Subject: New robotic lawn mower

We make garden machines and sell them through specialist dealers, who also do the servicing. They are asking for a robotic mower for private lawns of up to 700 m², kept in by a boundary wire. We plan on 4,000 a year.

It should cut at least 250 mm wide. The owner sets the height from 30 to 50 mm, in steps of 5 mm or finer, without tools and without turning the machine over. It has to climb 20 degrees on grass, and must notice when it runs into a tree or a garden chair at full speed, without harm to itself. Worn cutting edges should be changed with one simple tool.

It may be up to 660 mm long, 520 mm wide and 310 mm high, and weigh up to 17 kg, as one person must carry it in one hand. It lives outdoors all season and gets hosed down: IP45. Lifting it, or pressing its stop button, must stop the cutter within 2 seconds. EN 50636-2-107 applies.

Our dealers stock and test 25.9 V lithium packs, so please stay with that voltage. We expect 1.9 hours of mowing per charge at an average draw of 85 W. It must use our present dock, which gives 29.4 V at 2 A through two sprung contacts, 68 mm apart. They dip to 50 mm above the ground as the nose passes over, and then press upward against the machine at any height up to 110 mm.

We assemble in-house and have a small machine shop. Long-standing suppliers cover castings, sheet metal, electronics, plastics and rubber, turned parts, springs, wire goods and printed parts.

## Design

**What the lawn asks for**

I start with energy. At 85 W for 1.9 hours I need 162 Wh. A pack of 25.9 V and 6.6 Ah holds 171 Wh, or 2.0 hours. The dock's 2 A puts that back in about three and a half hours, so a twelve-hour day gives two runs. With a cut of about 280 mm at 0.35 m/s the mower sweeps 350 m² an hour, some 1,300 m² a day. That covers 700 m² nearly twice, which a random path needs.

The hill sizes the drive. I plan on 14.7 kg. On 20 degrees gravity pulls with 14.7 × 9.81 × sin 20° = 49 N, and I add 14 N for rolling in grass. On wheels of 112 mm radius, 63 N needs 7.1 N m. Each gearmotor is rated at 10 N m, so one has the torque to do it alone while the mower turns across the slope. At 30 rpm the speed is 0.35 m/s.

**Four wheels and a free nose**

Two driven rear wheels steer by their difference in speed, and the nose rolls on castors. One castor in the middle would save parts. But a 76 mm wheel with 23 mm of trail sweeps a circle of about 122 mm, and the cutter guard already reaches to 323 mm ahead of the axle. The circle would fill the nose up to 445 mm, just where the dock's contacts arrive. Two castors, 149 mm each side of the centre, leave that place free for the charging plates and the boundary coils.

The gearmotors lie on one line across the chassis. Each is 163.5 mm long with its encoder, which leaves 13 mm between their tails. A bell of glass-filled nylon, bolted to the outside of the wall over an O-ring, carries each one and holds a shaft seal. A 4 mm spring pin joins the 12 mm shaft to a hexagon hub. At the 16 N m peak each end of the pin takes 16 / 0.012 = 1.3 kN, a quarter of its strength.

**Cutting without a heavy blade**

A rigid steel bar of 278 × 45 × 2 mm weighs 0.2 kg and stores about 60 J at 3,000 rpm. Four small blades that swing on a disc weigh about 4 g each and carry about 3 J apiece, and they fold back when they hit something. Their tips run at 139 mm radius, so the cut is 278 mm. The motor gives 60 W, or 0.19 N m, and drives the disc directly.

For the height I weigh a slide with a lever against a screw. The slide needs a long guide, and a seal round a shape that can tilt. A screw lets the whole motor cup be round, so one wiper ring seals it. A single-start thread of 7.5 mm pitch would take 4.7 turns for 35 mm and wind up the motor's leads. Six starts give a lead of 45 mm, so the full range from 25 to 60 mm takes 280 degrees, which a loop of cable can follow. A spring leaf clicks into 18 flutes, one for each 2.5 mm. The cup is PBT, which hardly swells in the wet, and the fixed drum round it is nylon.

**A shell that feels**

A rigid body with a bumper strip across the nose would feel only the front. I let the whole shell float on four rubber posts, with a magnet over four Hall sensors inside the dry chassis, so nothing has to pass through the wall. A bump at full speed carries ½ × 14.7 × 0.35² = 0.9 J. The posts are too soft for that. After 2 mm the rib in the nose meets two rubber buffers of 70 N/mm each, which take it in about 3.6 mm more. But the wheels push on meanwhile: with the hill's 63 N that becomes 4.3 mm, and with more grip still more. The shell can move 7 mm before its window lip meets the console.

**Keeping water out**

Tub and cover meet at one seam. A tongue squeezes a 3 mm foam gasket to 2 mm in its groove, and twelve screws close it. The castor stems run in towers that are blind at the top, so the wet stays below. When the nose is lifted the castors drop 10 mm, and magnets in their stems tell Hall switches through the plastic. When both drop, a gate brakes the cutter without the processor. The stop button does the same. A membrane vent evens out the pressure.

**How the pieces are made**

At 4,000 a year the big pieces justify injection moulds. Thermoforming would do for the shell's skin, but its bosses, ribs and lip would have to be glued on. The shell is ASA for the sun, 3.2 mm thick. Tub and cover are glass-filled polypropylene at 3.5 mm. Both follow the mould's rules: draft on the walls, and slides only for the tub's motor pads and for the bosses and plate seats on its nose. Blades, castor forks and charging plates, at 8,000 to 16,000 a year, are stamped. Hinge brackets, battery strap, seal ring and detent leaf are laser cut, and all but the ring are bent, as 4,000 a year of each don't call for a die. Hubs and stems are turned. I buy the motors, castor wheels, pack, shaft seals, stop button, switch and latch.

**Putting it together and opening it again**

Drives and castors go into the tub first. Then the drum is screwed down and the cup wound into it from above, followed by the knob, tray, boards and battery. Leads from the nose run through clips. Those to the cover lie in loops, so it can be plugged while it is held 200 mm up. Once the case is shut, guard, disc and wheels go on from outside, and the shell snaps onto its posts. The owner reaches the height knob and main switch under a hatch, and changes blades from below with one hexagon key. A dealer pulls off the shell and undoes twelve screws to reach the pack.

**Against the brief**

- Lawn of 700 m²: met on paper, with about 1,300 m² swept a day; coverage to be tested.
- Size: met, at about 590 × 470 × 280 mm over skirt and stop button, of 660 × 520 × 310 allowed.
- Mass: met by estimate, at 14.7 of 17 kg; to be weighed.
- Carrying: room for a gloved hand and the grip's strength are to be tested. The grip at the tail is about 27 mm deep and 25 mm high, with 29 mm behind it for the fingers.
- Cut: met, 278 mm wide and 25 to 60 mm high, in steps of 2.5 mm, by hand from above.
- One tool for the blades: met.
- Slope: met for torque; the load on the drive wheels is to be worked out, and grip on wet grass to be tested.
- Bumps: not yet shown to be harmless. From the front, 63 N of push uses 6.3 of the 7 mm; stiffer buffers or a quicker motor cut-off must be worked out, then tested.
- Voltage: met, at 25.9 V.
- Run time: not shown. It is 2.0 hours on paper, if the average draw stays at 85 W, but an ageing pack loses the 6% to spare, so it needs more capacity; the draw, and how full the pack gets behind the charging circuit's blocking diode, are to be tested.
- Dock: met. The hem passes at 63 mm, above the contacts' 50, and the plates lie at 98 mm, below their 110, on 68 mm centres.
- IP45 and a season outdoors: to be tested.
- The 2-second stop and EN 50636-2-107: not met yet for a lifted tail, see below; the rest to be tested.

Some weak spots remain. The blades stay 96 mm inside the skirt, so an edge is left along walls. The detent alone holds about 0.65 N m, while braking the blades may twist the cup with 1.3 N m; it relies on friction in seals and thread. That may not hold the height, so the leaf must get stiffer or the brake gentler. A lifted tail leaves the castors loaded, so only the tilt sensor and the wheel currents notice it, through the processor. That one can't stay, as the carrying grip is at this very end: before release, a lifted tail must brake the cutter without the processor, as a lifted nose does. The model doesn't have this yet. A tilt switch on the same gate would come too late: it has to let 20 degrees of slope pass, and on level ground the rear wheels are by then already 100 mm up. So the rear wheels must report their own load, and how they do it is still to be worked out: their gearmotors are bolted fast to the tub, and a mount that lets them drop has to stay sealed and must not trip the brake on rough ground. Sideways and in reverse the shell has no buffers, only 5 and 3 mm of float; it needs some there too, or slower turns and reversing. And the outer wall of the gasket groove is only about 1.2 mm thick along the sides and the nose, so the tub's rim needs care in handling.

design.py (build123d, millimetres) builds the pieces and their assembly, and ends with product, the parts list, where each made piece names the folder of its shop programs. Its other words: bodies: what moves as one, the first standing still; joins: how the copies of a body hold; joints: a tree, each at 0 in the pose drawn; holds_by: the pair that keeps a setting, or hand, or load; lifted: off the floor for this move; stops: copies that meet at the end of a range; followers: pushed along until they touch; rolls: how it runs on the floor; springs: their two ends; cables: drawn only; order: each copy with the way it comes from, and how far; show: about six seconds of the product at work; along: threaded on before the wire is fixed; bends: pressed aside as the other moves; yearly: how many are made in a year; spec: the ratings, loads, sizes and flows of such a product; drives: what moves each axis. Part 1 of 4:

FILE: design.py
"""Boundary-wire robotic lawn mower. Forward is +y; the origin lies on the lawn under the middle of the drive axle."""
import math
from functools import cache

from build123d import *


# Drive wheels
WHEEL_R, WHEEL_W, WHEEL_OUT, WHEEL_WALL = 112, 47, 230, 3.5
AXLE_Z, WHEEL_IN = WHEEL_R, WHEEL_OUT - WHEEL_W
LUGS, LUG_H, LUG_ROOT, LUG_TIP = 24, 4.5, 9.5, 6.5  # lugs in each of the two staggered rows
TYRE_T, TYRE_KEYS, WHEEL_TURN = 3.5, 10, (9, 3.5)
RIM_R = WHEEL_R - LUG_H - TYRE_T
SPOKES, SPOKE_W, POCKET_DEEP, POCKET_R = 5, 22, 9, 93
HUB_AF, HUB_X, HUB_L, HUB_GRIP, HUB_BORE_L = 22, 183.5, 34, 22, 22.5  # hexagon hub
PIN_D, PIN_L, PIN_Z = 4, 20, 6  # ISO 8752 spring pin through hub and axle: 16 N m loads it to a quarter of its strength
WHEEL_SEAT = HUB_X + HUB_L - WHEEL_IN  # floor of the wheel's hexagon socket

# Gearmotors and their mounts
GEAR_D, GEAR_L, CAN_D, CAN_L, GEAR_PCD, GEAR_BOSS, GEAR_X = 56, 61.5, 52, 92, 44, (32, 4), 170
AXLE_D, AXLE_L, ENCODER_D, ENCODER_L = 12, 32, 28, 10
SEAL_OD, SEAL_W, PILOT_H = 22, 7, 2  # DIN 3760 lip seals; the cutter motor's pilot shares its seal's bore
MOUNT_W, MOUNT_X, MOUNT_PLATE, MOUNT_BOLTS, MOUNT_FOOT, MOUNT_NOSE = 64, 160, 6, 50, 4, 12.5
INSERT_D, INSERT_L, INSERT_BOSS = 5, 6, 10  # M4 brass inserts for the mounts and the blades

# Chassis: tub and cover meet at the seam
WALL, SEAM, DRAFT = 3.5, 152, 1.5
SIDE_X, BAY_X, FRONT_Y, REAR_Y = 168, 155, 387, -128.5
SIDE_PLAN = [(SIDE_X, -64, 8), (BAY_X, -51, 8), (BAY_X, 47, 8), (SIDE_X, 60, 8), (SIDE_X, FRONT_Y, 44)]  # x, y, radius
REAR_BOW, REAR_CORNER = 0.045, (153, 15)  # slope of the rear wall in plan; where its corner bevel starts, and how long it is
REAR_TUCK = [(66, 33), (108, 11), (SEAM, 0)]  # height, and how far the rear wall has tucked under there
FLOOR_Z, BELLY_Z, ARCH_Z = 78, 67, 92
UNDERSIDE = [(-140, 78, 0), (62, BELLY_Z, 12), (98, ARCH_Z, 12), (247, ARCH_Z, 10), (266, FLOOR_Z, 10), (400, FLOOR_Z, 0)]  # y, z, radius
RECESS_R, RECESS_Z, RECESS_EDGE, EDGE_R = 176, 79, 6, 4
NOTCH_BACK, NOTCH_Y, NOTCH_MOUTH, NOTCH_EDGE = 68, -72, 85, 5  # hand notch in the rear wall
NOTCH_SPLAY = (NOTCH_MOUTH - NOTCH_BACK) / (NOTCH_Y - REAR_Y)
GRIP_Y, GRIP_Z, GRIP_SCREW_X, GRIP_SCREW_Y = -101, (142, 167), 58, -113
WELL_X, WELL_Y, WELL_Z, WELL_WALL, WELL_FLARE = 89, (328, 376), 55, 3, 4  # oblong cover between the castors
WELL_SCREWS = [(x, y) for x in (-76, 0, 76) for y in (339.5, 364.5)]
CROSS_RIBS, LONG_RIB_X, RIB_Z, GUSSETS = (96, 232), 78, 102, (96, 170, 232, 290)
FLANGE, TUB_FLANGE_T, COVER_FLANGE_T, FLANGE_Y, REAR_RIM = 3.5, 6, 3.5, (-92, -86), 1  # it runs out between these y; behind them the rim lies inside the wall
EARS = [(174, -78, 0), (161, 42, 0), (174, 196, 0), (174, 323, 0), (82, FRONT_Y + 6, 90)]  # x, y, the way that each points
EAR_D, EAR_H, EAR_HOLE, EAR_SEAT = 8.6, 15, 5.2, SEAM - TUB_FLANGE_T - 0.5
GROOVE, GROOVE_DEEP, TONGUE, TONGUE_H, GASKET_T = (1.2, 4.1), 3.6, (2, 3.3), 1.6, 3  # in from the rim: the tongue has 0.8 of play each way and squeezes the foam by a third
REAR_HOLES = [(117.5, -80), (137.5, -80)]
LEDGE_Z, LEDGE_Y, DECK_Z = 200, -109, 214
DECK = [(-140, DECK_Z, 0), (243, DECK_Z, 20), (300, 180, 20), (345, 178, 30), (400, 160, 0)]
BENCH_X, BENCH_Z = 100, (196, 170)  # side decks that carry the rear and the front posts
BENCH = [(-62, 230, 0), (-58, BENCH_Z[0], 4), (215, BENCH_Z[0], 15), (252, BENCH_Z[1], 15), (325, BENCH_Z[1], 40), (410, 157, 0)]

# Screws for plastics: pilot hole and boss
PILOT, BOSS_D, CLEAR = 3.4, 8.6, 4.5  # ST4.2
PILOT_S, BOSS_S, CLEAR_S = 2.35, 6, 3.2  # ST2.9
PIN_DRAFT = 0.6
WASHER_T, WASHER_T5 = 0.8, 1  # M4 and M5 washers; nylon ones seal the screws that pass a wet wall

# Castors
CASTOR_X, CASTOR_Y, CASTOR_BAY_R, TRAIL = 149, 341, 36, 23
CASTOR_R, CASTOR_W, CASTOR_RIM_R, CASTOR_HUB_W = 38, 30, 28, 34
FORK_T, FORK_BEND, FORK_IN, FORK_Z, FORK_BACK, FORK_FRONT, FORK_EYE = 2.5, 2.5, 36, 83, 16, 18, 10
STEM_D, STEM_COLLAR, STEM_TOP, CASTOR_DROP = 10, 16, 132, 10  # a castor that hangs free drops, and takes its magnet away from the lift switch
BUSH_D, BUSH_BORE, BUSH_TOP, BUSH_FLANGE, BUSH_FLANGE_T, BUSH_SCREW_Y = 16, 10.2, 116, 22, 2.5, 22
TOWER_D, TOWER_Z, TOWER_T, LIFT_MAGNET = 20.4, 135.5, 2.5, (6, 3)  # the tower is shut at the top
SLEEVE_D, FORK_AXLE_HOLE, FORK_STEM_HOLE = 12, 8.4, 6.4
CLIP_GROOVE = (7, 0.95)  # DIN 6799 size 7

# Cutter. Heights on the cup, guard and disc count from the blades' underside.
SPINDLE_Y, CUT, CUT_RANGE, CUT_STEP = 163, 50, (25, 60), 2.5
LEAD, STARTS = 45, 6  # height thread
GUARD_TURN, DISC_TURN = -30.5, -32
BLADE_L, BLADE_W, BLADE_T, BLADE_HOLES, BLADE_HOLE, BLADE_BEVEL, BLADE_R, BLADES = 45, 20, 0.7, 25, 5.3, 18, 103.5, 4
BLADE_LAND, SHOULDER_D, SHOULDER_L = 0.05, 5, 1.1
DISC_T, DISC_PCD, DISC_RIM, BLADE_SCREW_L = 2.5, 38, SHOULDER_L + WASHER_T, 8
DISC_FACE = [(0, 5.5), (47, 5.5), (51, 8.5), (72, 8.5), (91, DISC_RIM), (113, DISC_RIM)]  # underside: radius, height
DISC_PAD_D, DISC_LOBE_D, DISC_PAD_H = 36, 11, 1
SPIGOT_D, SPIGOT_AF, SPIGOT_Z, DISC_HUB_D, DISC_HUB_Z, NECK_D = 24, 18, 3.5, 48, (8, 14, 22), 20
SPINDLE_D, SPINDLE_FLAT, SPINDLE_STEP, SPINDLE_HOLE, SHAFT_PLAY = 8, 7.5, 9, 6.2, 0.02
GUARD_R, GUARD_T, GUARD_TOP, GUARD_EYE, GUARD_HEM = 160, 3.5, 16, 28, -1
GUARD_RIB_R, GUARD_RIB_W, GUARD_RIB_H = 116, 2, 3  # the ribs start outside the disc
GUARD_DISH, CUP_FOOT = (70, 90), 21  # between these radii the guard rises to the cup's foot, which stiffens it and clears the disc
SLOTS, SLOT_PITCH, SLOT_W, SLOT_R = 13, 19.3, (6, 8), 128
FAN_SLOTS = [((10, 129), (31, 161)), ((33, 123), (58, 153))]  # root and mouth of the slanted slots
CUP_D, CUP_WALL, CUP_FLOOR, CUP_TOP, CUP_FLANGE_R, CUP_BOSS_R, GUARD_SCREW_R = 90, 2.4, (29, 33), 124, 59, 53, 38.5
LAND_TOP, LAND_DRAFT, COLLAR_BORE = 78, 0.5, 90.7  # the cup's sealing land, and its guide in the tub
THREAD_H, THREAD_ROOT, THREAD_CREST, THREAD_Z = 2.5, 4.7, 2.2, 80
CUTTER_D, CUTTER_L, CUTTER_PCD = 57, 72, 38
DRUM_Z, DRUM_TOP, DRUM_WALL, DRUM_SCREW_R, NUT_Z, NUT_ARC = 100.5, CUT_RANGE[0] + CUP_TOP, 3, 58, 143, 10
DRUM_FLANGE_R, RING_BORE = DRUM_SCREW_R + 6, CUP_D + 1
RING_T, WIPER_OD, WIPER_H, WIPER_LIP = 1, 98, 5, 88.6  # the cup's wiper and the steel ring that holds it down
CARRIER_Z, CARRIER_R, CARRIER_T, CARRIER_SKIRT, KNOB_D, KNOB_Z, KNOB_BAR = 137, 67, 2.5, 90, 56, 197.5, 9
KNOB_HOLE, UPSTAND_R, UPSTAND_Z, GROMMET_SQUEEZE = KNOB_D + 10, 38, DECK_Z + 3, 0.5  # the knob's seal sits above the water on the deck
FLUTES, FLUTE_R, FLUTE_DEEP = round(LEAD / CUT_STEP), 5, 1.5  # one click for each step of height

# Shell
SKIN, FLOAT, HEM_Z, TAIL_Z = 3.2, (-7, 3), 63, 216.5
FENDER_HEM = [(163, 212, 0), (178, 219.5, 0), (219, 219.5, 8), (228, 227, 0), (228, 212, 0)]  # rear edge of the fender, seen from behind
# Sections square to the roof, tail to nose: crown y, z; foot y, z; half width of the middle band, its camber and step;
# half width and drop of the shoulder, its rounding
ROOF = [(-118, 197, -71, 189, 108, 2.5, 0.3, 175, 7, 7, 189),
        (-114.5, 216.5, -69, 196, 108, 2.5, 0.3, 171, 7, 7, 187),
        (-106, 236, -66, 200, 108, 2.5, 0.3, 166, 7, 7, 186),
        (-92, 251, -61, 203, 108, 2.5, 0.4, 162, 7, 8, 186),
        (-72, 258.5, -54, 204, 108, 2.5, 2.2, 164, 8, 12, 187),
        (-42, 262.5, -36, 202, 107, 2, 3.8, 171, 8.5, 17, 189),
        (5, 267.5, 5, 188, 106, 2, 5, 179, 9.5, 22, 196),
        (65, 272, 65, 148, 105, 2, 6.5, 186, 11, 26, 209),
        (130, 274.5, 130, 100, 101, 2.5, 8.5, 190, 14, 29, 222),
        (200, 271, 192, 95, 95, 3, 11, 193, 17, 32, 224),
        (275, 255.5, 243, 95, 88, 4, 12, 195, 21, 36, 225),
        (338, 234, 272, 95, 84, 5, 11, 198, 27, 42, 225),
        (393, 204, 288, 93, 81, 6, 9, 202, 36, 51, 226),
        (431, 164, 296, 90, 79, 8, 5, 207, 48, 63, 226),
        (448, 121, 300, 86, 78, 10, 1.5, 210, 58, 71, 226),
        (453, 86, 302, 78, 78, 10, 0.3, 212, 60, 74, 227)]
SKIRT_X, SKIRT_Y, NOSE_Y = 235, 285, 462
SKIRT_BOW = [(SKIRT_X, 335), (222, 392), (140, 443), (55, NOSE_Y)]  # poles of the bumper's curve in plan
SKIRT_RISE = [(55, 0), (103, 1.2), (109, 4), (117, 15), (121, 32)]  # height, and how far it has drawn in
FENDER_R, FENDER_RISE, FENDER_X, FENDER_EDGE, FENDER_TOE, ARCH_R = 138, 9, 225, 5, 163, 130
BLISTER_AT, BLISTER_LEAN, BLISTER_R, BLISTER_H = (201, 235, 212), 13, 14, 2  # a low swelling on each shoulder
WINDOW_X, WINDOW_R, LIP_Z = 89, 10, 246
HATCH_PLAN = [(102.5, 74, 3), (98, 140, 800), (92, 205, 800), (85.5, 268, 200), (85.5, 308, 2)]
HATCH_GAP, HATCH_SWING, HATCH_DIMPLE = 1.2, 1.5, [(25, 80, 2), (20, 96, 4)]
HINGE_Y, HINGE_Z, HINGE_X, HINGE_D, HATCH_OPEN = 290, 237, 77.5, 4, 100
LUG_T, LUG_RIB, LUG_TAIL, LUG_SLANT = 3.6, 120, 24, 55  # the hatch's hinge lugs, the ribs that run back from them, and the tails that stop it when open
HINGE_HOLES = (HINGE_Y, HINGE_Y - LUG_TAIL)  # in each bracket: the pivot, and the stop for the tail
BRACKET_T, BRACKET_Z, BRACKET_Y, BRACKET_REACH, BRACKET_SCREWS = 2, 228, (250, 274), 110, [(103, 256), (103, 268)]
LATCH_Y, LATCH_Z, LATCH_SLEEVE, HATCH_PRESS = 88, 265.3, 16, -0.52  # push latch under the dimple, and the angle at which it lets go
LATCH_D, LATCH_L, LATCH_RIM, LATCH_ROD, LATCH_OUT, LATCH_TRAVEL, STRIKE = 10, 40, (12.5, 0.6), 6.5, 2.5, 14, (15, 1.5)
LEDGES = [(0, 26, 27), (62, 14, 15), (-62, 14, 15)]  # x, width, reach: for the latch, and for a hatch that is leant on
NOSE_RIB, NOSE_RIB_T = (78, 431, 118), 1.6  # half width, y, lower edge
BUFFER_X, BUFFER_Z, BUFFER_GAP, BUFFER_BOSS = 34, 133, 2, 14
BUFFER_D, BUFFER_D2, BUFFER_H, BUFFER_STUD, BUFFER_L, BUFFER_PLATE = 20, 16.8, 20, 6, 18, 1.5
BUFFER_Y = NOSE_RIB[1] - NOSE_RIB_T - BUFFER_GAP - BUFFER_H
POSTS = [(124, -22, BENCH_Z[0]), (124, 286, BENCH_Z[1])]
POST_D, POST_L, POST_FOOT, POST_FOOT_T, POST_SCREWS, BALL_D, BALL_Z, STUD_L = 16, 39.8, 24, 4, 38, 8, 35, 9
POST_BARB = 0.7
MAGNET_D, MAGNET_T, MAGNET_Y, MAGNET_Z = 10, 4, 335, 183

# Key panel, in its own plane
PANEL_W, PANEL_L, PANEL_R, PANEL_H, PANEL_T, PANEL_Y, PANEL_Z, PANEL_TILT = 164, 92, 9, 14, 2.5, 0, 268.3, 3
CONSOLE_RIM, CONSOLE_Y = 2, PANEL_Y + 0.8  # the cover's console stands out round the panel, so that the shell never touches it
KEYS = [(-65, 22), (-65, -7), (-41, -33), (-10.5, -33), (20, -33)]
KEY_D, KEY_BASE, KEY_ROOM, KEY_WEB, KEY_SQUEEZE, TACT_H, KEY_PLAY = 14.5, 19.6, 8, 0.6, 0.5, 5, 0.3  # the ring is squeezed at each end
SCREEN_AT, SCREEN_W, SCREEN_L, PANE_T = (-10.5, 7.5), 72, 40, 1
STOP_AT, STOP_HEAD, STOP_RISE, STOP_TRAVEL, STOP_HOLE, COLLAR_D, COLLAR_T = (57, 7.5), 24.5, 10.5, 2.5, 16.2, 36, 0.5
STOP_SEAL_T, STOP_SEAT = 0.75, 0.6  # the button's sealing washer, free and squeezed
RAIN = [(57, -15), (57, -25)]
PANEL_SCREWS = [(x, y) for x in (-72, 72) for y in (-36, 36)]
KEY_BOARD_SCREWS = [(-56, -22), (6, -22), (-72, 7.5), (36, 26)]
FOAM_T, FOAM_SEAT = 1.5, 1  # flat gaskets, free and squeezed
FOAM_SPAN, FOAM_BEADS, BEAD_H = (-0.4, 2.9), [(-2, -0.6), (3.1, 4.5)], 1.5  # in from the rim of panel and coil cover: the gasket, and the beads that it lies between

# Charging plates
PLATE_W, PLATE_X, PLATE_T, PLATE_BEND, PLATE_Z, PLATE_TOP, PLATE_REACH, PLATE_TIP, PLATE_TIP_L = 58, 34, 1, 2, 98, 120, 24, 60, 18
PLATE_SCREWS, PLATE_SCREW_Z, PLATE_Y = 36, 111, FRONT_Y + 0.2
STUD_SLEEVE = (4.2, 6, 5)  # bore, outside, length: through the wall, so that each screw clamps metal only

# Electrics
BOARD_T = 1.6
TRAY_X, TRAY_Y, TRAY_Z, TRAY_T, TRAY_FOOT_Z = 88, (-63, 52), 146, 2.5, 95
TRAY_LEGS = [(x, y) for x in (-62, 62) for y in (-44, 41)]
MAIN_W, MAIN_L, MAIN_Y, MAIN_Z = 164, 112, -6, 154
MAIN_SCREWS = [(x, y) for x in (-77, 0, 77) for y in (-51, 0, 51)]
DRIVER_W, DRIVER_L, DRIVER_AT, DRIVER_Z = 54, 76, (122, 168), 106
DRIVER_SCREWS = [(x, y) for x in (-22, 22) for y in (-33, 33)]
HALL_W, HALL_L, HALL_Z, HALL_SCREW_X = 56, 34, 166, 22
LIFT_X, LIFT_L, LIFT_Z = (-17, 5), 53, 138  # a lift board, from its castor's axis
PACK_W, PACK_L, PACK_H, PACK_Y, PACK_Z, PAD_T = 136, 58, 70, 293, 87, 4
STRAP_W, STRAP_T, STRAP_BEND, STRAP_Z, STRAP_SCREW_X = 25, 2, 2, 96, 82
COIL_D, COIL_L, COIL_X, COIL_Y, COIL_Z = 12, 22, 56, 352, WELL_Z + WELL_WALL
SWITCH_AT, SWITCH_HOLE = (-66, 96), 20
VENT_AT, VENT_D = (66, 92), 12
SIGNAL_CLIPS, PACK_CLIP, DOCK_CLIP = [(-150, 120), (-150, 225)], (-102, 205), (102, 262)
CLIPS = [*SIGNAL_CLIPS, PACK_CLIP, DOCK_CLIP]
CLIP_D, CLIP_T, CLIP_Z, CLIP_REACH = 8, 1.2, 107.5, 12
MAIN_PLUGS = {"battery": (-64, 47), "left": (-16, 50.5), "right": (18, 50.5), "cutter": (46, 50), "dock": (62, 48), "speed": (43, 8), "switch": (77, -12), "thermistor": (-77, 38),
              "left encoder": (-16, 10), "right encoder": (9, 10), "left lift": (-77, 14), "right lift": (77, 14),
              "left coil": (-76, -11), "right coil": (-76, -21), "bump": (-76, -36), "panel": (-22, -48), "stop": (32, -49)}
DRIVER_PLUGS = {"cutter": (-9, -30), "speed": (8, -31), "phases": (-8, 30), "halls": (9, 22)}
KEY_PLUGS, HALL_PLUG, LIFT_PLUG = {"panel": (-25, 5), "rain": (33, -18)}, (0, 12.5), (-12, 0)
MOTOR_TAB, SWITCH_TABS, STOP_DEEP, STOP_TABS = 17, (-3.5, 3.5), 28, [(x, y) for x in (-3.5, 3.5) for y in (-4.5, 4.5)]
TAG_T, TAG_L, THIN_NUT = 0.75, 17, 2  # M4 ring terminals, and the thin nuts that back them
STUD_SEAT_D, STUD_SEAT, BONDED_T = 9.9, 1.1, 1  # seat of the 6 x 1.5 O-ring behind a charging plate, and the bonded seal under each screw head before it
RAIN_SEAT_D, RAIN_SEAT = 6.5, 0.75  # seat of the 4 x 1 O-ring under the head of each rain electrode
LEAF_T, LEAF_W, LEAF_ROOT, LEAF_Y, LEAF_Z, LEAF_BEND, LEAF_ANGLE, LEAF_PRESS = 0.8, 10, (-58, -28), 91, 154.5, 3.2, 45, 0.7
LEAF_KNEE, LEAF_SET, LEAF_FREE = -26, 4, 3  # the arm is set over at its root, and 3 degrees further than it sits, so that it presses whatever play its screws have
LEAF_SCREWS = [(-53.5, 80), (-32.5, 80)]


def tan(degrees):
    return math.tan(math.radians(degrees))


def polar(radius, degrees):
    return radius * math.cos(math.radians(degrees)), radius * math.sin(math.radians(degrees))


def both_sides(places):
    return [(side * p[0], *p[1:]) for side in (1, -1) for p in places]


def whole(half):
    """An outline that is symmetric about x = 0, from its right half."""
    return [*half, *((-p[0], *p[1:]) for p in reversed(half) if p[0])]


def rectangle(width, length, radius, x=0, y=0):
    return [(x + i * width / 2, y + j * length / 2, radius) for i, j in ((1, -1), (1, 1), (-1, 1), (-1, -1))]


def corners(points):
    """Each corner of a closed outline with its radius and the directions that lead in and out."""
    spots = [Vector(p[0], p[1]) for p in points]
    for k, p in enumerate(points):
        yield spots[k], p[2] if len(p) > 2 else 0, (spots[k] - spots[k - 1]).normalized(), (spots[(k + 1) % len(spots)] - spots[k]).normalized()


def inset(points, by):
    """An anticlockwise outline moved inward; rounded corners stay concentric."""
    out = []
    for spot, radius, a, b in corners(points):
        spot += Vector(-a.Y - b.Y, a.X + b.X) * (by / (1 + a.dot(b)))
        out.append((spot.X, spot.Y, radius and max(radius - math.copysign(1, a.cross(b).Z) * by, 0.6)))
    return out


def outline(points, plane=Plane.XY):
    """A face from corners (x, y) or (x, y, radius)."""
    ends = []
    for spot, radius, a, b in corners(points):
        half = math.radians(a.get_angle(b)) / 2
        leg = radius * math.tan(half)
        ends.append((spot - a * leg, radius and spot + (b - a).normalized() * (radius / math.cos(half) - radius), spot + b * leg))
    edges = []
    for k, (start, middle, end) in enumerate(ends):
        if isinstance(middle, Vector):
            edges.append(Edge.make_three_point_arc(start, middle, end))
        edges.append(Edge.make_line(end, ends[(k + 1) % len(ends)][0]))
    return plane * Face(Wire(edges))


def level(z):
    return Plane.XY.offset(z)


def drafted(points, z0, z1, draft=0.0):
    """A prism on an outline at z0 that narrows toward z1 by the draft."""
    if not draft:
        return Solid.extrude(outline(points, level(z0)), (0, 0, z1 - z0))
    return Solid.make_loft([outline(p, level(z)).outer_wire() for p, z in ((points, z0), (inset(points, abs(z1 - z0) * tan(draft)), z1))], ruled=True)


def bead(points, span, z0, z1, draft):
    """A bead, or the core of a groove, that follows an outline between two insets at z0 and narrows toward z1."""
    return drafted(inset(points, span[0]), z0, z1, draft).cut(drafted(inset(points, span[1]), z0, z1, -draft))


def across(profile, x0=-260, x1=260):
    """A side profile (y, z) drawn across the machine."""
    return Solid.extrude(outline(profile, Plane.YZ.offset(x0)), (x1 - x0, 0, 0))


def turned(profile):
    """A profile (r, z) turned about z."""
    return Solid.revolve(outline(profile, Plane.XZ), 360, Axis.Z)


def peg(d, z0, z1, draft=0.0, at=(0, 0)):
    """A boss, or the core of a hole: d across at z0, narrowing toward z1 by the draft."""
    return Pos(*at[:2]) * turned([(0, z0), (d / 2, z0), (d / 2 - abs(z1 - z0) * tan(draft), z1), (0, z1)])


def ring(bore, outside, high, z=0.0):
    return turned([(bore / 2, z), (outside / 2, z), (outside / 2, z + high), (bore / 2, z + high)])


def block(x0, x1, y0, y1, z0, z1):
    return Solid.make_box(x1 - x0, y1 - y0, z1 - z0, Plane((x0, y0, z0)))


def rib(a, b, thick, z0, z1, draft=0.5):
    """A rib from a to b, `thick` at z0 and thinner toward z1."""
    way = Vector(*b) - Vector(*a)
    return Pos(*(Vector(*a) + way / 2)) * Rot(0, 0, math.degrees(math.atan2(way.Y, way.X))) * drafted(rectangle(way.length, thick, 0), z0, z1, draft)


def hexagon(af):
    return [polar(af / math.sqrt(3), 30 + 60 * k) for k in range(6)]


def bent(line, thick, radius):
    """The section of bent sheet: the metal lies left of the open line, and every bend has that inner radius."""
    spots = [Vector(*p) for p in line]
    ways = [(b - a).normalized() for a, b in zip(spots, spots[1:])]
    near, far = [], []
    for spot, a, b in zip(spots, ways[:1] + ways, ways + ways[-1:]):
        turn, other = round(a.cross(b).Z, 6), spot + Vector(-a.Y - b.Y, a.X + b.X) * (thick / (1 + a.dot(b)))
        near.append((spot.X, spot.Y, turn and radius + thick * (turn > 0)))
        far.append((other.X, other.Y, turn and radius + thick * (turn < 0)))
    return near + far[::-1]


def rims(part, sign):
    """The edges where the faces that look up (1) or down (-1) meet the walls."""
    caps = [f for f in part.faces() if sign * f.normal_at().Z > 0.6]
    walls = {e for f in part.faces() if abs(f.normal_at().Z) <= 0.6 for e in f.edges()}
    return [e for f in caps for e in f.edges() if e in walls]


def blended(rows, count):
    """Rows at even steps on a smooth curve through the given ones."""
    steps = [math.dist(a[:2], b[:2]) ** 0.5 for a, b in zip(rows, rows[1:])]
    rates = [[(v - u) / h for u, v in zip(a, b)] for a, b, h in zip(rows, rows[1:], steps)]
    slopes = [rates[0], *([(p * k + q * h) / (h + k) for p, q in zip(a, b)] for a, b, h, k in zip(rates, rates[1:], steps, steps[1:])), rates[-1]]
    out = []
    for i in range(count):
        s, k = i * sum(steps) / (count - 1), 0
        while k < len(steps) - 1 and s > steps[k]:
            s, k = s - steps[k], k + 1
        t, h = s / steps[k], steps[k]
        out.append([(1 + 2 * t) * (1 - t) ** 2 * a + t * (1 - t) ** 2 * h * p + t * t * (3 - 2 * t) * b + t * t * (t - 1) * h * q for a, b, p, q in zip(rows[k], rows[k + 1], slopes[k], slopes[k + 1])])
    return out


# ---------------------------------------------------------------- shell and hatch
def roof_section(row, depth):
    """One section of the shell's body, `depth` under its skin: the middle band, a flank on each side, and the foot."""
    cy, cz, fy, fz, band, camber, step, wide, drop, blend, foot = row
    up = Vector(0, cy - fy, cz - fz)
    high, fall = up.length, 2 * camber / band
    edge, valley, corner, base = Vector(band, high - camber), Vector(band + 20, high - camber - step - 20 * fall), Vector(wide, high - drop), Vector(foot, 0)
    down = (base - corner).normalized()
    poles = [edge, edge + Vector(5, -0.75 * step - 5 * fall), valley, corner + (valley - corner).normalized() * blend, corner, corner + down * blend, (corner + down * blend + base) / 2 + Vector(high / 80, 0), base]
    ways = [Vector(1, -fall).normalized(), *((b - a).normalized() for a, b in zip(poles, poles[1:]))]
    poles = [p + Vector(a.Y + b.Y, -a.X - b.X) * (depth / (1 + a.dot(b)) ** 0.85 / 2 ** 0.15) for p, a, b in zip(poles[:-1], ways, ways[1:])] + [base - Vector(depth / abs(down.Y), 0)]
    place = lambda p, side=1: Vector(side * p.X, fy, fz) + up.normalized() * p.Y
    crown = Vector(0, 2 * (high - depth) - poles[0].Y)
    flanks = [Edge.make_bspline([place(p, side) for p in poles][::side], [0] * 4 + [1, 2, 3, 4] + [5] * 4, 3) for side in (1, -1)]
    return Wire([Edge.make_bezier(place(poles[0], -1), place(crown), place(poles[0])), flanks[0], Edge.make_line(place(poles[-1]), place(poles[-1], -1)), flanks[1]])


@cache
def roof(depth):
    return Solid.make_loft([roof_section(row, depth) for row in blended(ROOF, 25)])


def skirt(depth):
    """The bumper band round the nose and sides."""
    def band(z, drawn):
        poles = inset(whole([(SKIRT_X, 100), (SKIRT_X, SKIRT_Y), *SKIRT_BOW]), drawn)
        spots = [Vector(x, y, z) for x, y, _ in poles]
        bow = Edge.make_bspline(spots[1:-1], [0] * 4 + list(range(1, len(spots) - 5)) + [len(spots) - 5] * 4, 3)
        return Wire([Edge.make_line(*spots[:2]), bow, Edge.make_line(*spots[-2:]), Edge.make_line(spots[-1], spots[0])])
    rise = inset([(300, SKIRT_RISE[0][0]), *((-drawn, z) for z, drawn in SKIRT_RISE), (-300, SKIRT_RISE[-1][0])], depth)[1:-1]
    rise[0] = (-depth, SKIRT_RISE[0][0], 0)
    return Solid.make_loft([band(z, -x) for x, z, _ in rise], ruled=True)


def fender(depth):
    """The hood over the right wheel, which runs down into the skirt."""
    def side(plane, radius):
        spot = lambda y, z: plane.intersect(Axis((0, y, z), (1, 0, 0)))
        rim = [spot(y, AXLE_Z + z) for y, z in (polar(radius, a) for a in (150, 120, 90, 62, 38))]
        toe = spot(FENDER_TOE + radius - FENDER_R, 80)
        heel = spot(-radius * math.cos(math.radians(30)), 80)
        return Wire([Edge.make_spline([*rim, toe]), Edge.make_line(toe, heel), Edge.make_line(heel, rim[0])])
    face = Plane(origin=(FENDER_X - depth, 0, 230), z_dir=(1, -0.035, 0.02))
    hood = Solid.make_loft([side(Plane.YZ.offset(150), FENDER_R + FENDER_RISE - depth), side(face, FENDER_R - depth)], ruled=True)
    return hood.fillet(FENDER_EDGE - depth, [hood.faces().sort_by(Axis.X)[-1].edges().sort_by(SortBy.LENGTH)[-1]])


def blister():
    ball = (BLISTER_R ** 2 + BLISTER_H ** 2) / (2 * BLISTER_H)
    cap = (Pos(0, 0, BLISTER_H - ball) * Rot(0, 90, 0) * Solid.make_sphere(ball)) & peg(2 * BLISTER_R + 12, -6, 6)
    return (Pos(*BLISTER_AT) * Rot(0, 90 - BLISTER_LEAN, 0) * Rot(0, 0, 90) * cap).solid()


@cache
def shell_form(depth):
    """The shell as a solid, `depth` under its skin."""
    sides = [fender(depth)] + [blister()] * (depth == 0)
    return roof(depth).fuse(skirt(depth)).fuse(*sides, *(side.mirror(Plane.YZ) for side in sides)).solid()


def below_hem(lift=0.0):
    """All that lies under the shell's lower edge: tail, wheel arch and hem."""
    reach = ARCH_R + lift
    heel = (-math.sqrt(reach ** 2 - (TAIL_Z + lift - AXLE_Z) ** 2), TAIL_Z + lift)
    toe = (polar(reach, 2)[0], AXLE_Z + polar(reach, 2)[1])
    with BuildSketch(Plane.YZ.offset(-300)) as side:
        with BuildLine():
            Polyline(toe, (reach + 1.5, HEM_Z + lift), (520, HEM_Z + lift), (520, 0), (-180, 0), (-180, TAIL_Z + lift), heel)
            ThreePointArc(heel, (0, AXLE_Z + reach), toe)
        make_face()
    fenders = [Solid.extrude(outline([(k * x, z + lift, radius) for x, z, radius in FENDER_HEM], Plane.XZ.offset(180)), (0, 160, 0)) for k in (1, -1)]
    return Solid.extrude(side.sketch.face(), (600, 0, 0)).fuse(*fenders)


def console_plan():
    """The console at the foot of the window's lip."""
    return rectangle(PANEL_W + 2 * CONSOLE_RIM, PANEL_L + 2 * CONSOLE_RIM, PANEL_R + CONSOLE_RIM, 0, CONSOLE_Y)


def window_plan():
    """The shell's window where it is narrowest; at the foot of its lip it leaves the float round the console."""
    back, ahead = FLOAT
    return inset(rectangle(2 * WINDOW_X, PANEL_L + 2 * CONSOLE_RIM + ahead - back, WINDOW_R, 0, CONSOLE_Y - (back + ahead) / 2), (PANEL_Z - LIP_Z) * tan(0.6))


def hatch_opening():
    """The hole in the shell, longer in front for the edge that swings down."""
    *sides, (x, y, radius) = HATCH_PLAN
    return drafted(inset(whole([*sides, (x, y + HATCH_SWING, radius)]), 0.4 - HATCH_GAP), 228, 290, -0.6)


def stud_seat(post):
    return post[2] + BALL_Z + STUD_L


def make_shell():
    half, nose, low = NOSE_RIB
    root = HATCH_PLAN[0][1] - 3.8
    with BuildPart() as inside:
        add(drafted(inset(window_plan(), -2.2), LIP_Z, 290, -0.6))  # lip round the console: the float's last stop
        for x, wide, reach in LEDGES:
            add(drafted(rectangle(wide, reach, 2, x, root + reach / 2), LATCH_Z - SKIN, 290, -1))
        add(peg(LATCH_D + 4.6, LATCH_Z - 1, LATCH_Z - LATCH_SLEEVE, 0.6, (0, LATCH_Y)))
        for post in both_sides(POSTS):
            add(peg(11, stud_seat(post), 280, -0.6, post))
        for at in both_sides(BRACKET_SCREWS):
            add(peg(BOSS_S, BRACKET_Z, 280, -0.6, at))
        add(peg(MAGNET_D + 3.4, MAGNET_Z, 260, -0.6, (0, MAGNET_Y)))
        add(drafted(whole([(half, nose - 14), (half, nose, 3)]), low, 200, -0.6).cut(drafted(whole([(half - NOSE_RIB_T, nose - 20), (half - NOSE_RIB_T, nose - NOSE_RIB_T, 1.4)]), low - 1, 201, 0.6)))
        add([rib((x, nose - 0.5), (x, NOSE_Y), NOSE_RIB_T, low, 200, -0.6) for x, in both_sides([(BUFFER_X - 5,), (BUFFER_X + 5,)])])  # they back the rib where the buffers meet it
        add([Pos(*post[:2]) * turned([(0, z), (3, z), (3, z + 9), (2.6, z + 9), (2.2, z + 45), (0, z + 45)]) for post in both_sides(POSTS) for z in [stud_seat(post)]], mode=Mode.SUBTRACT)  # for M5 inserts
        add([peg(PILOT_S, BRACKET_Z, 270, PIN_DRAFT, at) for at in both_sides(BRACKET_SCREWS)], mode=Mode.SUBTRACT)
        add([peg(MAGNET_D + 0.1, MAGNET_Z, MAGNET_Z + MAGNET_T, 0, (0, MAGNET_Y)), peg(MAGNET_D - 0.8, MAGNET_Z, 260, PIN_DRAFT, (0, MAGNET_Y))], mode=Mode.SUBTRACT)
        add(shell_form(SKIN / 2), mode=Mode.INTERSECT)
    with BuildPart() as shell:
        add(shell_form(0))
        add(below_hem(), mode=Mode.SUBTRACT)
        add(shell_form(SKIN), mode=Mode.SUBTRACT)
        add(inside.part)
        add(drafted(window_plan(), PANEL_Z, 240, -0.6).fuse(drafted(window_plan(), PANEL_Z, 290, -0.6)), mode=Mode.SUBTRACT)
        add(hatch_opening().cut(block(-80, 80, 60, LATCH_Y + 12, 220, LATCH_Z)), mode=Mode.SUBTRACT)
        add([peg(LATCH_D, LATCH_Z - SKIN / 2, z, -0.5, (0, LATCH_Y)) for z in (LATCH_Z + 1, LATCH_Z - LATCH_SLEEVE - 1)], mode=Mode.SUBTRACT)
    return shell.part


def hatch_lug():
    """Seen from the side. The slanted edge of its tail meets the stop screw when the hatch is open."""
    touch = Vector(HINGE_Y, HINGE_Z) + Vector(*polar(LUG_TAIL, 180 + HATCH_OPEN)) + Vector(*polar(HINGE_D / 2, 90 - LUG_SLANT))
    heel, tip = (touch + Vector(*polar(run, -LUG_SLANT)) for run in (-25, 5))
    return [(heel.X, heel.Y, 6), (tip.X, tip.Y, 1.5), (HINGE_Y + 13.5, tip.Y, 2), (HINGE_Y + 15, 260), (HINGE_Y - 15, 260)]


def make_hatch():
    with BuildPart() as inside:
        for side in (1, -1):
            x = side * (HINGE_X - 0.4 - LUG_T / 2)
            stay = [(HINGE_Y - LUG_RIB, 268), (HINGE_Y, HINGE_Z - 1), (HINGE_Y, 280), (HINGE_Y - LUG_RIB, 280)]
            add(across(hatch_lug()) & drafted(rectangle(LUG_T - 0.5, 40, 0, x, HINGE_Y), HINGE_Z - LUG_TAIL - 4, 261, -0.6))
            add(across(stay) & drafted(rectangle(1.8, 300, 0, x, HINGE_Y), HINGE_Z - 2, 281, -0.6))
        add(peg(STRIKE[0] + 2, LATCH_Z + LATCH_OUT + STRIKE[1], 290, -1, (0, LATCH_Y)))
        add(roof(SKIN / 2), mode=Mode.INTERSECT)
    with BuildPart() as hatch:
        add(drafted(inset(whole(HATCH_PLAN), -0.2), 228, 290, 0.6))
        add(roof(0), mode=Mode.INTERSECT)
        add(roof(SKIN), mode=Mode.SUBTRACT)
        add(inside.part)
        add(drafted(whole(HATCH_DIMPLE), 260, 290).cut(roof(1.2)), mode=Mode.SUBTRACT)
        with BuildSketch(Plane.YZ):
            with Locations((HINGE_Y, HINGE_Z)):
                Circle(HINGE_D / 2 + 0.1)
        extrude(amount=HINGE_X + 1, both=True, mode=Mode.SUBTRACT)
    return hatch.part


def bracket_side():
    """The hinge bracket's arm, seen from the side."""
    y0, y1 = BRACKET_Y
    return [(y0, BRACKET_Z - 3), (y1, BRACKET_Z - 3), (y1, HINGE_Z - 4.4, 1), (HINGE_Y + 4.4, HINGE_Z - 4.4, 4.3), (HINGE_Y + 4.4, HINGE_Z + 4.4, 4.3), (y0, HINGE_Z + 4.4, 3)]


def bracket_line():
    return [(HINGE_X, HINGE_Z + 6), (HINGE_X, BRACKET_Z - BRACKET_T), (BRACKET_REACH, BRACKET_Z - BRACKET_T)]


def make_hinge_bracket_right():
    with BuildPart() as bracket:
        extrude(outline(bent(bracket_line(), BRACKET_T, BRACKET_T), Plane.XZ), 320, (0, 1, 0))
        add(across(bracket_side()), mode=Mode.INTERSECT)
        add([peg(CLEAR_S, BRACKET_Z - 3, BRACKET_Z + 1, 0, at) for at in BRACKET_SCREWS], mode=Mode.SUBTRACT)
        with BuildSketch(Plane.YZ):
            with Locations(*[(y, HINGE_Z) for y in HINGE_HOLES]):
                Circle(CLEAR_S / 2)
        extrude(amount=HINGE_X + 3, mode=Mode.SUBTRACT)
    return bracket.part


def make_hinge_bracket_left():
    with BuildPart() as bracket:
        mirror(make_hinge_bracket_right(), about=Plane.YZ)
    return bracket.part


def make_post():
    """A stalk of 70 Shore rubber with a socket for the ball stud; it leans with the shell and centres it."""
    with BuildPart() as post:
        with BuildSketch(Plane.XZ):
            add(outline([(0, 0), (POST_FOOT / 2, 0), (POST_FOOT / 2, POST_FOOT_T), (POST_D / 2, POST_FOOT_T), (POST_D / 2 - 0.6, POST_L, 1.5), (BALL_D / 2, POST_L),
                         (BALL_D / 2 - POST_BARB, POST_L - POST_BARB), (BALL_D / 2 - POST_BARB, BALL_Z), (0, BALL_Z)]))
        revolve(axis=Axis.Z)
        with Locations((0, 0, BALL_Z)):
            Sphere(BALL_D / 2, mode=Mode.SUBTRACT)
        add(peg(6, 0, BALL_Z - 10, 2), mode=Mode.SUBTRACT)
    return post.part


def make_post_cap():
    with BuildPart() as cap:
        with BuildSketch():
            SlotOverall(POST_SCREWS + 11, 12, rotation=90)
        extrude(amount=2.5)
        add(peg(POST_FOOT + 5, 0, POST_FOOT_T + 2, 2))
        add(turned([(0, 0), (POST_FOOT / 2 + 0.4, 0), (POST_FOOT / 2 + 0.3, POST_FOOT_T - 0.4), (POST_D / 2 + 0.3, POST_FOOT_T - 0.4), (POST_D / 2 + 0.9, POST_FOOT_T + 2), (0, POST_FOOT_T + 2)]), mode=Mode.SUBTRACT)
        with GridLocations(0, POST_SCREWS, 1, 2):
            Hole(CLEAR / 2)
    return cap.part


# ---------------------------------------------------------------- chassis
def chassis_plan(tuck=0.0):
    x, bevel = REAR_CORNER
    rear = REAR_Y + tuck
    return whole([(0, rear, 1200), (x, rear + REAR_BOW * x, 10), (SIDE_X, rear + REAR_BOW * x + bevel, 10), *SIDE_PLAN])


def notch_plan():
    """The hand notch, running out behind the machine."""
    return whole([(NOTCH_BACK + 80 * NOTCH_SPLAY, NOTCH_Y - 80, 0), (NOTCH_BACK, NOTCH_Y, 12)])


def rim_plan(sunk=0.0):
    """The rim of the dry compartment: on a flange round the sides, the nose and the hand notch, and inside the wall at the rear, where it may be sunk further."""
    x, y, radius = inset(notch_plan(), FLANGE)[1]
    mouth = REAR_Y + REAR_RIM + sunk + REAR_BOW * (NOTCH_MOUTH - FLANGE)
    rear, sides = inset(chassis_plan(REAR_RIM), sunk)[1:3], inset(chassis_plan(), -FLANGE)[3:3 + len(SIDE_PLAN)]
    run_out = FLANGE_Y[0] - sunk * (FLANGE_Y[1] - FLANGE_Y[0]) / FLANGE  # the flange keeps its slant, and the groove its outer wall
    return whole([(x, y, radius), (x + (y - mouth) * NOTCH_SPLAY, mouth, 6), *rear, (SIDE_X - sunk, run_out, 6), (SIDE_X + FLANGE, FLANGE_Y[1], 6), *sides])


def grip_bar():
    return across([(-160, GRIP_Z[0], 0), (GRIP_Y - 0.6, GRIP_Z[0], 4), (GRIP_Y, SEAM, 0), (GRIP_Y - 0.9, GRIP_Z[1], 4), (-160, GRIP_Z[1], 0)])


def notch_edges(part):
    """The edges where the sides of the hand notch and the grip meet the rear wall."""
    inside = [f for f in part.faces() if abs(f.center().X) < NOTCH_MOUTH and f.center().Y < NOTCH_Y]
    lining = {e for f in inside if abs(f.normal_at().X) > 0.9 or round(f.center().Z, 3) in GRIP_Z for e in f.edges()}
    return [e for f in part.faces() if f.normal_at().Y < -0.8 and f.center().Y < GRIP_Y + 10 for e in f.edges() if e in lining]


def grip_room(z, short):
    """The hollow in one half of the grip, from the seam to z; it ends short of the notch's sides, where the seal passes."""
    rear, front = REAR_Y + WALL + 1, GRIP_Y - WALL
    reach = lambda y: NOTCH_BACK - short + (NOTCH_Y - y) * NOTCH_SPLAY
    return drafted(whole([(0, rear, 1200), (reach(rear + 4), rear + REAR_BOW * NOTCH_MOUTH, 2), (reach(front), front, 2)]), SEAM, z, 2)


def rim_flange(z):
    """The flange that carries the seal, and the screw ears, from the seam to z."""
    with BuildPart() as flange:
        add(drafted(rim_plan(2.5), SEAM, z, DRAFT))
        for x, y, way in EARS:
            for mirrored in (1, -1):
                at = Pos(mirrored * x, y) * Rot(0, 0, 90 - mirrored * (90 - way))
                add(at * drafted([(-8, -11), (9, 0, EAR_D / 2 + 0.7), (-8, 11)], SEAM, z + math.copysign(0.5, z - SEAM), DRAFT))
    return flange.part


def mount_bolts():
    return [(y * MOUNT_BOLTS / 2, AXLE_Z + z * MOUNT_BOLTS / 2) for y in (1, -1) for z in (1, -1)]


def outward(side, x, y, z):
    """A place on the tub's right (1) or left (-1) wall, with z out of it."""
    return Pos(side * x, y, z) * Rot(0, 90 * side, 0)


def forward(x, y, z):
    return Pos(x, y, z) * Rot(-90, 0, 0)


def bush_screws():
    return [(x, y + k * BUSH_SCREW_Y) for x, y in both_sides([(CASTOR_X, CASTOR_Y)]) for k in (1, -1)]


def plate_screws():
    return [x + k * PLATE_SCREWS / 2 for x in (PLATE_X, -PLATE_X) for k in (1, -1)]


def drum_screws():
    return [polar(DRUM_SCREW_R, 45 + 90 * k) for k in range(4)]


BUFFERS = [forward(x, BUFFER_Y, BUFFER_Z) for x in (BUFFER_X, -BUFFER_X)]
PLATE_HOLES = [forward(x, PLATE_Y, PLATE_SCREW_Z) for x in plate_screws()]


@cache
def tub_form(depth):
    """The tub as a solid, `depth` under its skin; hollows run on past the seam."""
    top = SEAM + (depth > 0)
    rings = [outline(inset(chassis_plan(tuck * (1 + depth / 300)), depth + (SEAM - z) * tan(DRAFT)), level(top if z == SEAM else z)) for z, tuck in REAR_TUCK]
    recess = turned(inset([(0, 40), (RECESS_R + 14, 40), (RECESS_R - 5, RECESS_Z, 5), (0, RECESS_Z)], -depth)[1:3] + [(0, RECESS_Z + depth), (0, 40 - depth)])
    notch = drafted(inset(notch_plan(), -depth), top, 50, -DRAFT)
    with BuildPart() as form:
        loft(rings, ruled=True)
        add(across(inset([*UNDERSIDE, (400, 200, 0), (-140, 200, 0)], depth)), mode=Mode.INTERSECT)
        add(notch if depth else notch.cut(grip_bar()), mode=Mode.SUBTRACT)
        if not depth:
            fillet(notch_edges(form.part), NOTCH_EDGE)
            fillet([e for e in rims(form.part, -1) if e.center().Z < ARCH_Z + 1], EDGE_R)
        add((Pos(0, SPINDLE_Y) * recess) & block(-200, 200, -50, 90, 0, 200), mode=Mode.SUBTRACT)
        if not depth:
            fillet([e for e in form.edges(Select.NEW) if (e @ 0.5).Z < RECESS_Z - RECESS_EDGE], RECESS_EDGE)
        add([Pos(x, y) * turned([(0, 60), (CASTOR_BAY_R + 1.5 + depth, 60), (CASTOR_BAY_R + depth, ARCH_Z + depth, 2 + depth), (0, ARCH_Z + depth)]) for x, y in both_sides([(CASTOR_X, CASTOR_Y)])], mode=Mode.SUBTRACT)
    return form.part.solid()


def gusset(side, y):
    """A rib up the inside of the side wall."""
    return Solid.make_loft([outline(rectangle(2 * deep, thick, 0, side * SIDE_X, y), level(z)).outer_wire() for z, deep, thick in ((70, 14, 2.9), (SEAM - 6, 6, 1.4))])

def make_tub():
    castors = both_sides([(CASTOR_X, CASTOR_Y)])
    drum = [(x, SPINDLE_Y + y) for x, y in drum_screws()]
    driver = [(DRIVER_AT[0] + x, DRIVER_AT[1] + y) for x, y in DRIVER_SCREWS]
    bosses = [*((at, TRAY_FOOT_Z) for at in TRAY_LEGS), *((at, STRAP_Z) for at in both_sides([(STRAP_SCREW_X, PACK_Y)])), *(((x + CLIP_REACH, y), CLIP_Z) for x, y in CLIPS)]
    with BuildPart() as inside:
        add([peg(BOSS_D, top, 50, -0.6, at) for at, top in bosses])
        add([peg(BOSS_S, DRIVER_Z, 50, -0.6, at) for at in driver])
        add([peg(BOSS_D, 88, 50, -0.6, at) for at in both_sides(REAR_HOLES)])
        add([peg(TOWER_D, TOWER_Z, 50, -0.6, at) for at in castors] + [peg(BOSS_S, LIFT_Z, 50, -0.6, at) for at in bush_screws()])
        add([rib((x, y - BUSH_SCREW_Y), (x, y + BUSH_SCREW_Y), 1.8, TOWER_Z - 8, 50, -0.6) for x, y in castors])
        add([rib((-SIDE_X, y), (SIDE_X, y), 2, RIB_Z, 50, -0.6) for y in CROSS_RIBS] + [rib((x, 56), (x, 258), 2, RIB_Z, 50, -0.6) for x in (LONG_RIB_X, -LONG_RIB_X)])
        add(rib((-BAY_X, TRAY_LEGS[0][1]), (BAY_X, TRAY_LEGS[0][1]), 2, TRAY_FOOT_Z - 6, 50, -0.6))
        add([gusset(side, y) for side in (1, -1) for y in GUSSETS])
        for x in (45, -45):  # cradles for the battery
            add(rib((x, PACK_Y - PACK_L / 2 - 9), (x, PACK_Y + PACK_L / 2 + 9), 2.2, PACK_Z + 18, 50, -0.6).cut(drafted(rectangle(20, PACK_L + 0.6, 0, x, PACK_Y), PACK_Z, 120, -1)))
        add([block(x - 5, x + 5, PLATE_Y - STUD_SLEEVE[2], FRONT_Y, PLATE_SCREW_Z - 11, PLATE_SCREW_Z + 5) for x in plate_screws()])
        add([peg(PILOT, top, 50, PIN_DRAFT, at) for at, top in bosses] + [peg(PILOT_S, DRIVER_Z, 50, PIN_DRAFT, at) for at in driver], mode=Mode.SUBTRACT)
        add(tub_form(WALL / 2), mode=Mode.INTERSECT)
    with BuildPart() as tub:
        add(tub_form(0))
        add(rim_flange(SEAM - TUB_FLANGE_T))
        for side in (1, -1):  # pad for the motor mount: a ring for its O-ring, and a boss for each insert
            add([outward(side, MOUNT_X, y, z) * peg(d, 0, BAY_X - WALL - MOUNT_X, -0.6) for d, y, z in [(MOUNT_W - 0.5, 0, AXLE_Z), *((INSERT_BOSS, *at) for at in mount_bolts())]])
        add([block(x - PLATE_W / 2 + 3, x + PLATE_W / 2 - 3, FRONT_Y - 2, PLATE_Y, PLATE_Z + PLATE_BEND + 1, PLATE_TOP) for x in (PLATE_X, -PLATE_X)])
        add([at * peg(BUFFER_BOSS, 0, FRONT_Y - 2 - BUFFER_Y, -0.6) for at in BUFFERS])
        add(tub_form(WALL) & drafted(inset(rim_plan(), sum(GROOVE)), SEAM + 1, 50, 0.6), mode=Mode.SUBTRACT)
        add(drafted(inset(rim_plan(), sum(GROOVE)), SEAM, GRIP_Z[0] + 2, 0.6) & drafted(rectangle(2 * BENCH_X, 60, 0, 0, GRIP_Y - 26), SEAM, GRIP_Z[0], 2), mode=Mode.SUBTRACT)  # thins the wall where the grip meets it
        add(inside.part)
        add(bead(rim_plan(), GROOVE, SEAM, SEAM - GROOVE_DEEP, 1), mode=Mode.SUBTRACT)
        add(grip_room(GRIP_Z[0] + WALL, FLANGE).cut(*(peg(BOSS_D + 3, SEAM, 130, -1, at) for at in both_sides([(GRIP_SCREW_X, GRIP_SCREW_Y)]))), mode=Mode.SUBTRACT)
        add([bead(well_rim(), span, FLOOR_Z + 0.5, FLOOR_Z - BEAD_H, 2) for span in FOAM_BEADS])
        # collar for the motor cup, with the seat of its wiper
        seat, bore, gland = DRUM_Z - RING_T, COLLAR_BORE / 2, WIPER_OD / 2
        stop = CUT_RANGE[1] + CUP_FOOT
        add(Pos(0, SPINDLE_Y) * turned([(0, stop), (bore + 3, stop), (bore + 3.3, ARCH_Z + 1), (gland + 3, ARCH_Z + 1), (gland + 2.8, seat), (0, seat)]))
        add([Pos(*at) * turned([(0, seat - 16), (BOSS_D / 2 - 0.2, seat - 16), (BOSS_D / 2, ARCH_Z + 1), (BOSS_D / 2 - 0.1, seat), (0, seat)]) for at in drum])
        add(Pos(0, SPINDLE_Y) * turned([(0, stop), (bore + 0.15, stop), (bore, seat - WIPER_H), (gland, seat - WIPER_H), (gland + 0.05, seat - 0.5), (gland + 0.4, seat), (0, seat)]), mode=Mode.SUBTRACT)
        # castor towers: blind from below, so that the wet stem stays outside the dry compartment
        bore, top = BUSH_D / 2 + 0.05, TOWER_Z - TOWER_T
        add([Pos(*at) * turned([(0, ARCH_Z), (bore + 0.5, ARCH_Z), (bore, ARCH_Z + 0.5), (bore - (top - ARCH_Z) * tan(0.5), top), (0, top)]) for at in castors], mode=Mode.SUBTRACT)
        add([peg(PILOT_S, z, z + deep, PIN_DRAFT, at) for at in bush_screws() for z, deep in ((ARCH_Z, 21), (LIFT_Z, -21))], mode=Mode.SUBTRACT)
        add([peg(PILOT, seat + 1, seat - 13.5, PIN_DRAFT, at) for at in drum], mode=Mode.SUBTRACT)
        add([peg(4.2, 70, 85, PIN_DRAFT, at) for at in both_sides(REAR_HOLES)], mode=Mode.SUBTRACT)
        add([peg(d, FLOOR_Z - 1, FLOOR_Z + WALL + 1, -1, at) for d, places in ((COIL_D + 2, both_sides([(COIL_X, COIL_Y)])), (CLEAR, WELL_SCREWS)) for at in places], mode=Mode.SUBTRACT)
        add([peg(EAR_HOLE, SEAM, EAR_SEAT - 1, -0.6, at) for at in case_screws()], mode=Mode.SUBTRACT)
        add([peg(8.6, EAR_SEAT, 130, -1, at) for at in case_screws()[-2:]], mode=Mode.SUBTRACT)
        for side in (1, -1):
            add(outward(side, BAY_X - 8, 0, AXLE_Z) * peg(GEAR_D + 0.3, 0, MOUNT_X - BAY_X + 9, -0.5), mode=Mode.SUBTRACT)
            add([outward(side, MOUNT_X, *at) * peg(INSERT_D, 0, -INSERT_L - 1) for at in mount_bolts()], mode=Mode.SUBTRACT)
        add([at * turned([(0, 0), (3.5, 0), (3.5, -8), (3.3, -8), (3.2, -BUFFER_L - 3), (0, -BUFFER_L - 3)]) for at in BUFFERS], mode=Mode.SUBTRACT)  # for M6 inserts
        add([at * peg(d, 0, -deep) for at in PLATE_HOLES for d, deep in ((STUD_SLEEVE[1] + 0.15, 8), (STUD_SEAT_D, STUD_SEAT))], mode=Mode.SUBTRACT)
    return tub.part


def well_plan():
    return whole([(WELL_X, WELL_Y[0], 10), (WELL_X, WELL_Y[1], 10)])


def well_rim():
    return inset(well_plan(), -(FLOOR_Z - FOAM_SEAT - WELL_Z) * tan(WELL_FLARE))


def make_coil_cover():
    """The oblong cover under the nose; it carries the boundary coils."""
    rim, coils = FLOOR_Z - FOAM_SEAT, both_sides([(COIL_X, COIL_Y)])
    with BuildPart() as cover:
        add(drafted(well_plan(), WELL_Z, rim, -WELL_FLARE))
        fillet(cover.edges().group_by(Axis.Z)[0], EDGE_R)
        add(drafted(inset(well_plan(), WELL_WALL - 0.5), COIL_Z, rim, -WELL_FLARE), mode=Mode.SUBTRACT)
        add([peg(BOSS_D, FLOOR_Z, COIL_Z, -0.6, at) for at in WELL_SCREWS] + [peg(COIL_D + 4, COIL_Z + 14, COIL_Z, -0.6, at) for at in coils])
        add([peg(PILOT, FLOOR_Z, COIL_Z, PIN_DRAFT, at) for at in WELL_SCREWS] + [peg(COIL_D - 0.3, COIL_Z, COIL_Z + 14, -0.5, at) for at in coils], mode=Mode.SUBTRACT)
    return cover.part


def flat_gasket(outer, inner, thick):
    with BuildPart() as gasket:
        with BuildSketch():
            add(outline(outer))
            add(outline(inner), mode=Mode.SUBTRACT)
        extrude(amount=thick)
    return gasket.part


def coil_gasket_plan():
    return [inset(well_rim(), by) for by in FOAM_SPAN]


def make_coil_gasket():
    return flat_gasket(*coil_gasket_plan(), FOAM_T)


def case_screws():
    return [*both_sides([e[:2] for e in EARS]), *both_sides([(GRIP_SCREW_X, GRIP_SCREW_Y)])]


PANEL = Location((0, PANEL_Y, PANEL_Z), (PANEL_TILT, 0, 0))
CONSOLE_TOP = -PANEL_H - FOAM_SEAT
PANEL_PLAN = rectangle(PANEL_W, PANEL_L, PANEL_R)


@cache
def cover_form(depth):
    """The cover as a solid, `depth` under its skin."""
    foot = SEAM - (depth > 0)
    notch = drafted(inset(notch_plan(), -depth), foot, 240, -DRAFT)
    ledge = whole([(0, LEDGE_Y - 2, 900), (200, LEDGE_Y + 14, 0), (200, -160, 0)])[::-1]
    with BuildPart() as form:
        loft([outline(inset(chassis_plan(tuck), depth + (z - SEAM) * tan(2)), level(z)) for z, tuck in ((foot, 0), (DECK_Z + 2, 3))])
        add(across(inset([(-140, 100, 0), (400, 100, 0), *DECK[::-1]], depth)), mode=Mode.INTERSECT)
        add(drafted(inset(ledge, -depth), LEDGE_Z - depth, 230, -3), mode=Mode.SUBTRACT)
        add(notch if depth else notch.cut(grip_bar()), mode=Mode.SUBTRACT)
        if not depth:
            fillet([e for e in rims(form.part, 1) if convex_top(e)] + notch_edges(form.part), 3)
        bench = across(inset([*BENCH, (410, 230, 0)], -depth)) & drafted(rectangle(120, 600, 0, BENCH_X + 60 - depth, 200), 160, 240, -2)
        add([bench, bench.mirror(Plane.YZ)], mode=Mode.SUBTRACT)
        console = drafted(inset(console_plan(), depth + (PANEL_Z - LIP_Z) * tan(DRAFT)), PANEL_Z, DECK_Z - 6, -DRAFT)
        add(console.cut(PANEL * block(-100, 100, -60, 60, CONSOLE_TOP + (-depth or BEAD_H), 20)))
        add(Pos(0, SPINDLE_Y) * turned([(0, DECK_Z - 6), (UPSTAND_R - depth + 3, DECK_Z - 6), (UPSTAND_R - depth / 2, UPSTAND_Z - depth), (0, UPSTAND_Z - depth)]))
    return form.part.solid()


def convex_top(edge):
    spot = edge @ 0.5
    foot_of_ledge = abs(spot.Z - LEDGE_Z) < 0.1 and abs(spot.X) < 160 and 0 > spot.Y > LEDGE_Y - 2
    return spot.Z > GRIP_Z[1] + 1 and not foot_of_ledge or spot.Y > 300


def post_screws():
    return [(x, y + k * POST_SCREWS / 2, z) for x, y, z in both_sides(POSTS) for k in (1, -1)]


def make_cover():
    halls = both_sides([(HALL_SCREW_X, MAGNET_Y)])
    with BuildPart() as inside:
        add([peg(BOSS_D, at[2] - 14, at[2] - 1, -0.6, at) for at in post_screws()])
        add([peg(BOSS_S, HALL_Z, 200, -0.6, at) for at in halls])
        add([peg(PILOT_S, HALL_Z, 200, PIN_DRAFT, at) for at in halls], mode=Mode.SUBTRACT)
        add(cover_form(WALL / 2), mode=Mode.INTERSECT)
    with BuildPart() as cover:
        add(cover_form(0))
        add(rim_flange(SEAM + COVER_FLANGE_T))
        for x, y, way in EARS:
            for mirrored in (1, -1):
                at = Pos(mirrored * x, y) * Rot(0, 0, 90 - mirrored * (90 - way))
                add([at * peg(EAR_D - 0.4, SEAM, SEAM + EAR_H, 1), at * rib((-9, 0), (-2, 0), 2.6, SEAM, SEAM + EAR_H - 1, 1)])
        add(cover_form(WALL) & drafted(inset(rim_plan(), TONGUE[1] + 0.5), SEAM - 1, PANEL_Z, 0.6), mode=Mode.SUBTRACT)
        add(inside.part)
        add(grip_room(GRIP_Z[1] - WALL, 2).cut(*(peg(BOSS_D, SEAM, 170, -1, at) for at in case_screws()[-2:])), mode=Mode.SUBTRACT)
        add(bead(rim_plan(), TONGUE, SEAM, SEAM - TONGUE_H, 1))
        add([peg(PILOT, SEAM, SEAM + EAR_H - 1.8, PIN_DRAFT, at) for at in case_screws()], mode=Mode.SUBTRACT)
        add([peg(PILOT, at[2] + 1, at[2] - 12, PIN_DRAFT, at) for at in post_screws()], mode=Mode.SUBTRACT)
        add(PANEL * drafted(inset(PANEL_PLAN, FOAM_BEADS[0][1]), CONSOLE_TOP, CONSOLE_TOP + BEAD_H + 1, -PANEL_TILT - 1), mode=Mode.SUBTRACT)
        add(PANEL * bead(PANEL_PLAN, FOAM_BEADS[1], CONSOLE_TOP, CONSOLE_TOP + BEAD_H, PANEL_TILT + 1))
        add(PANEL * drafted(rectangle(134, 59, 6, 5, -0.5), CONSOLE_TOP - 6, CONSOLE_TOP + 1, -PANEL_TILT - 1), mode=Mode.SUBTRACT)
        add([Pos((PANEL * Pos(*at, CONSOLE_TOP - 2)).position) * peg(CLEAR_S + 0.3, -4, 4) for at in PANEL_SCREWS], mode=Mode.SUBTRACT)
        add([peg(KNOB_HOLE, UPSTAND_Z - WALL, UPSTAND_Z + 1, -0.6, (0, SPINDLE_Y)), peg(VENT_D + 0.2, DECK_Z - WALL, DECK_Z + 1, -0.6, VENT_AT)], mode=Mode.SUBTRACT)
        add([peg(SWITCH_HOLE, DECK_Z - 5, DECK_Z + 1, 0, SWITCH_AT), peg(SWITCH_HOLE + 8, DECK_Z - 2.2, DECK_Z - 5, -10, SWITCH_AT)], mode=Mode.SUBTRACT)
        with BuildSketch(level(DECK_Z)):  # a tick for each 5 mm of cutting height
            with Locations((0, SPINDLE_Y)):
                with PolarLocations(KNOB_D / 2 + 17, 8, GUARD_TURN + (CUT_RANGE[0] - CUT) * 360 / LEAD, 8 * 5 * 360 / LEAD):
                    Rectangle(9, 1.4)
        extrude(amount=-0.5, mode=Mode.SUBTRACT)
    return cover.part


def rim_gasket_plan():
    return [inset(rim_plan(), by) for by in (GROOVE[0] + 0.05, GROOVE[1] - 0.05)]


def make_rim_gasket():
    return flat_gasket(*rim_gasket_plan(), GASKET_T)


def plate_line():
    tip = polar(PLATE_TIP_L, PLATE_TIP)
    return [(0, PLATE_TOP - PLATE_Z), (0, 0), (PLATE_REACH, 0), (PLATE_REACH + tip[0], tip[1])]
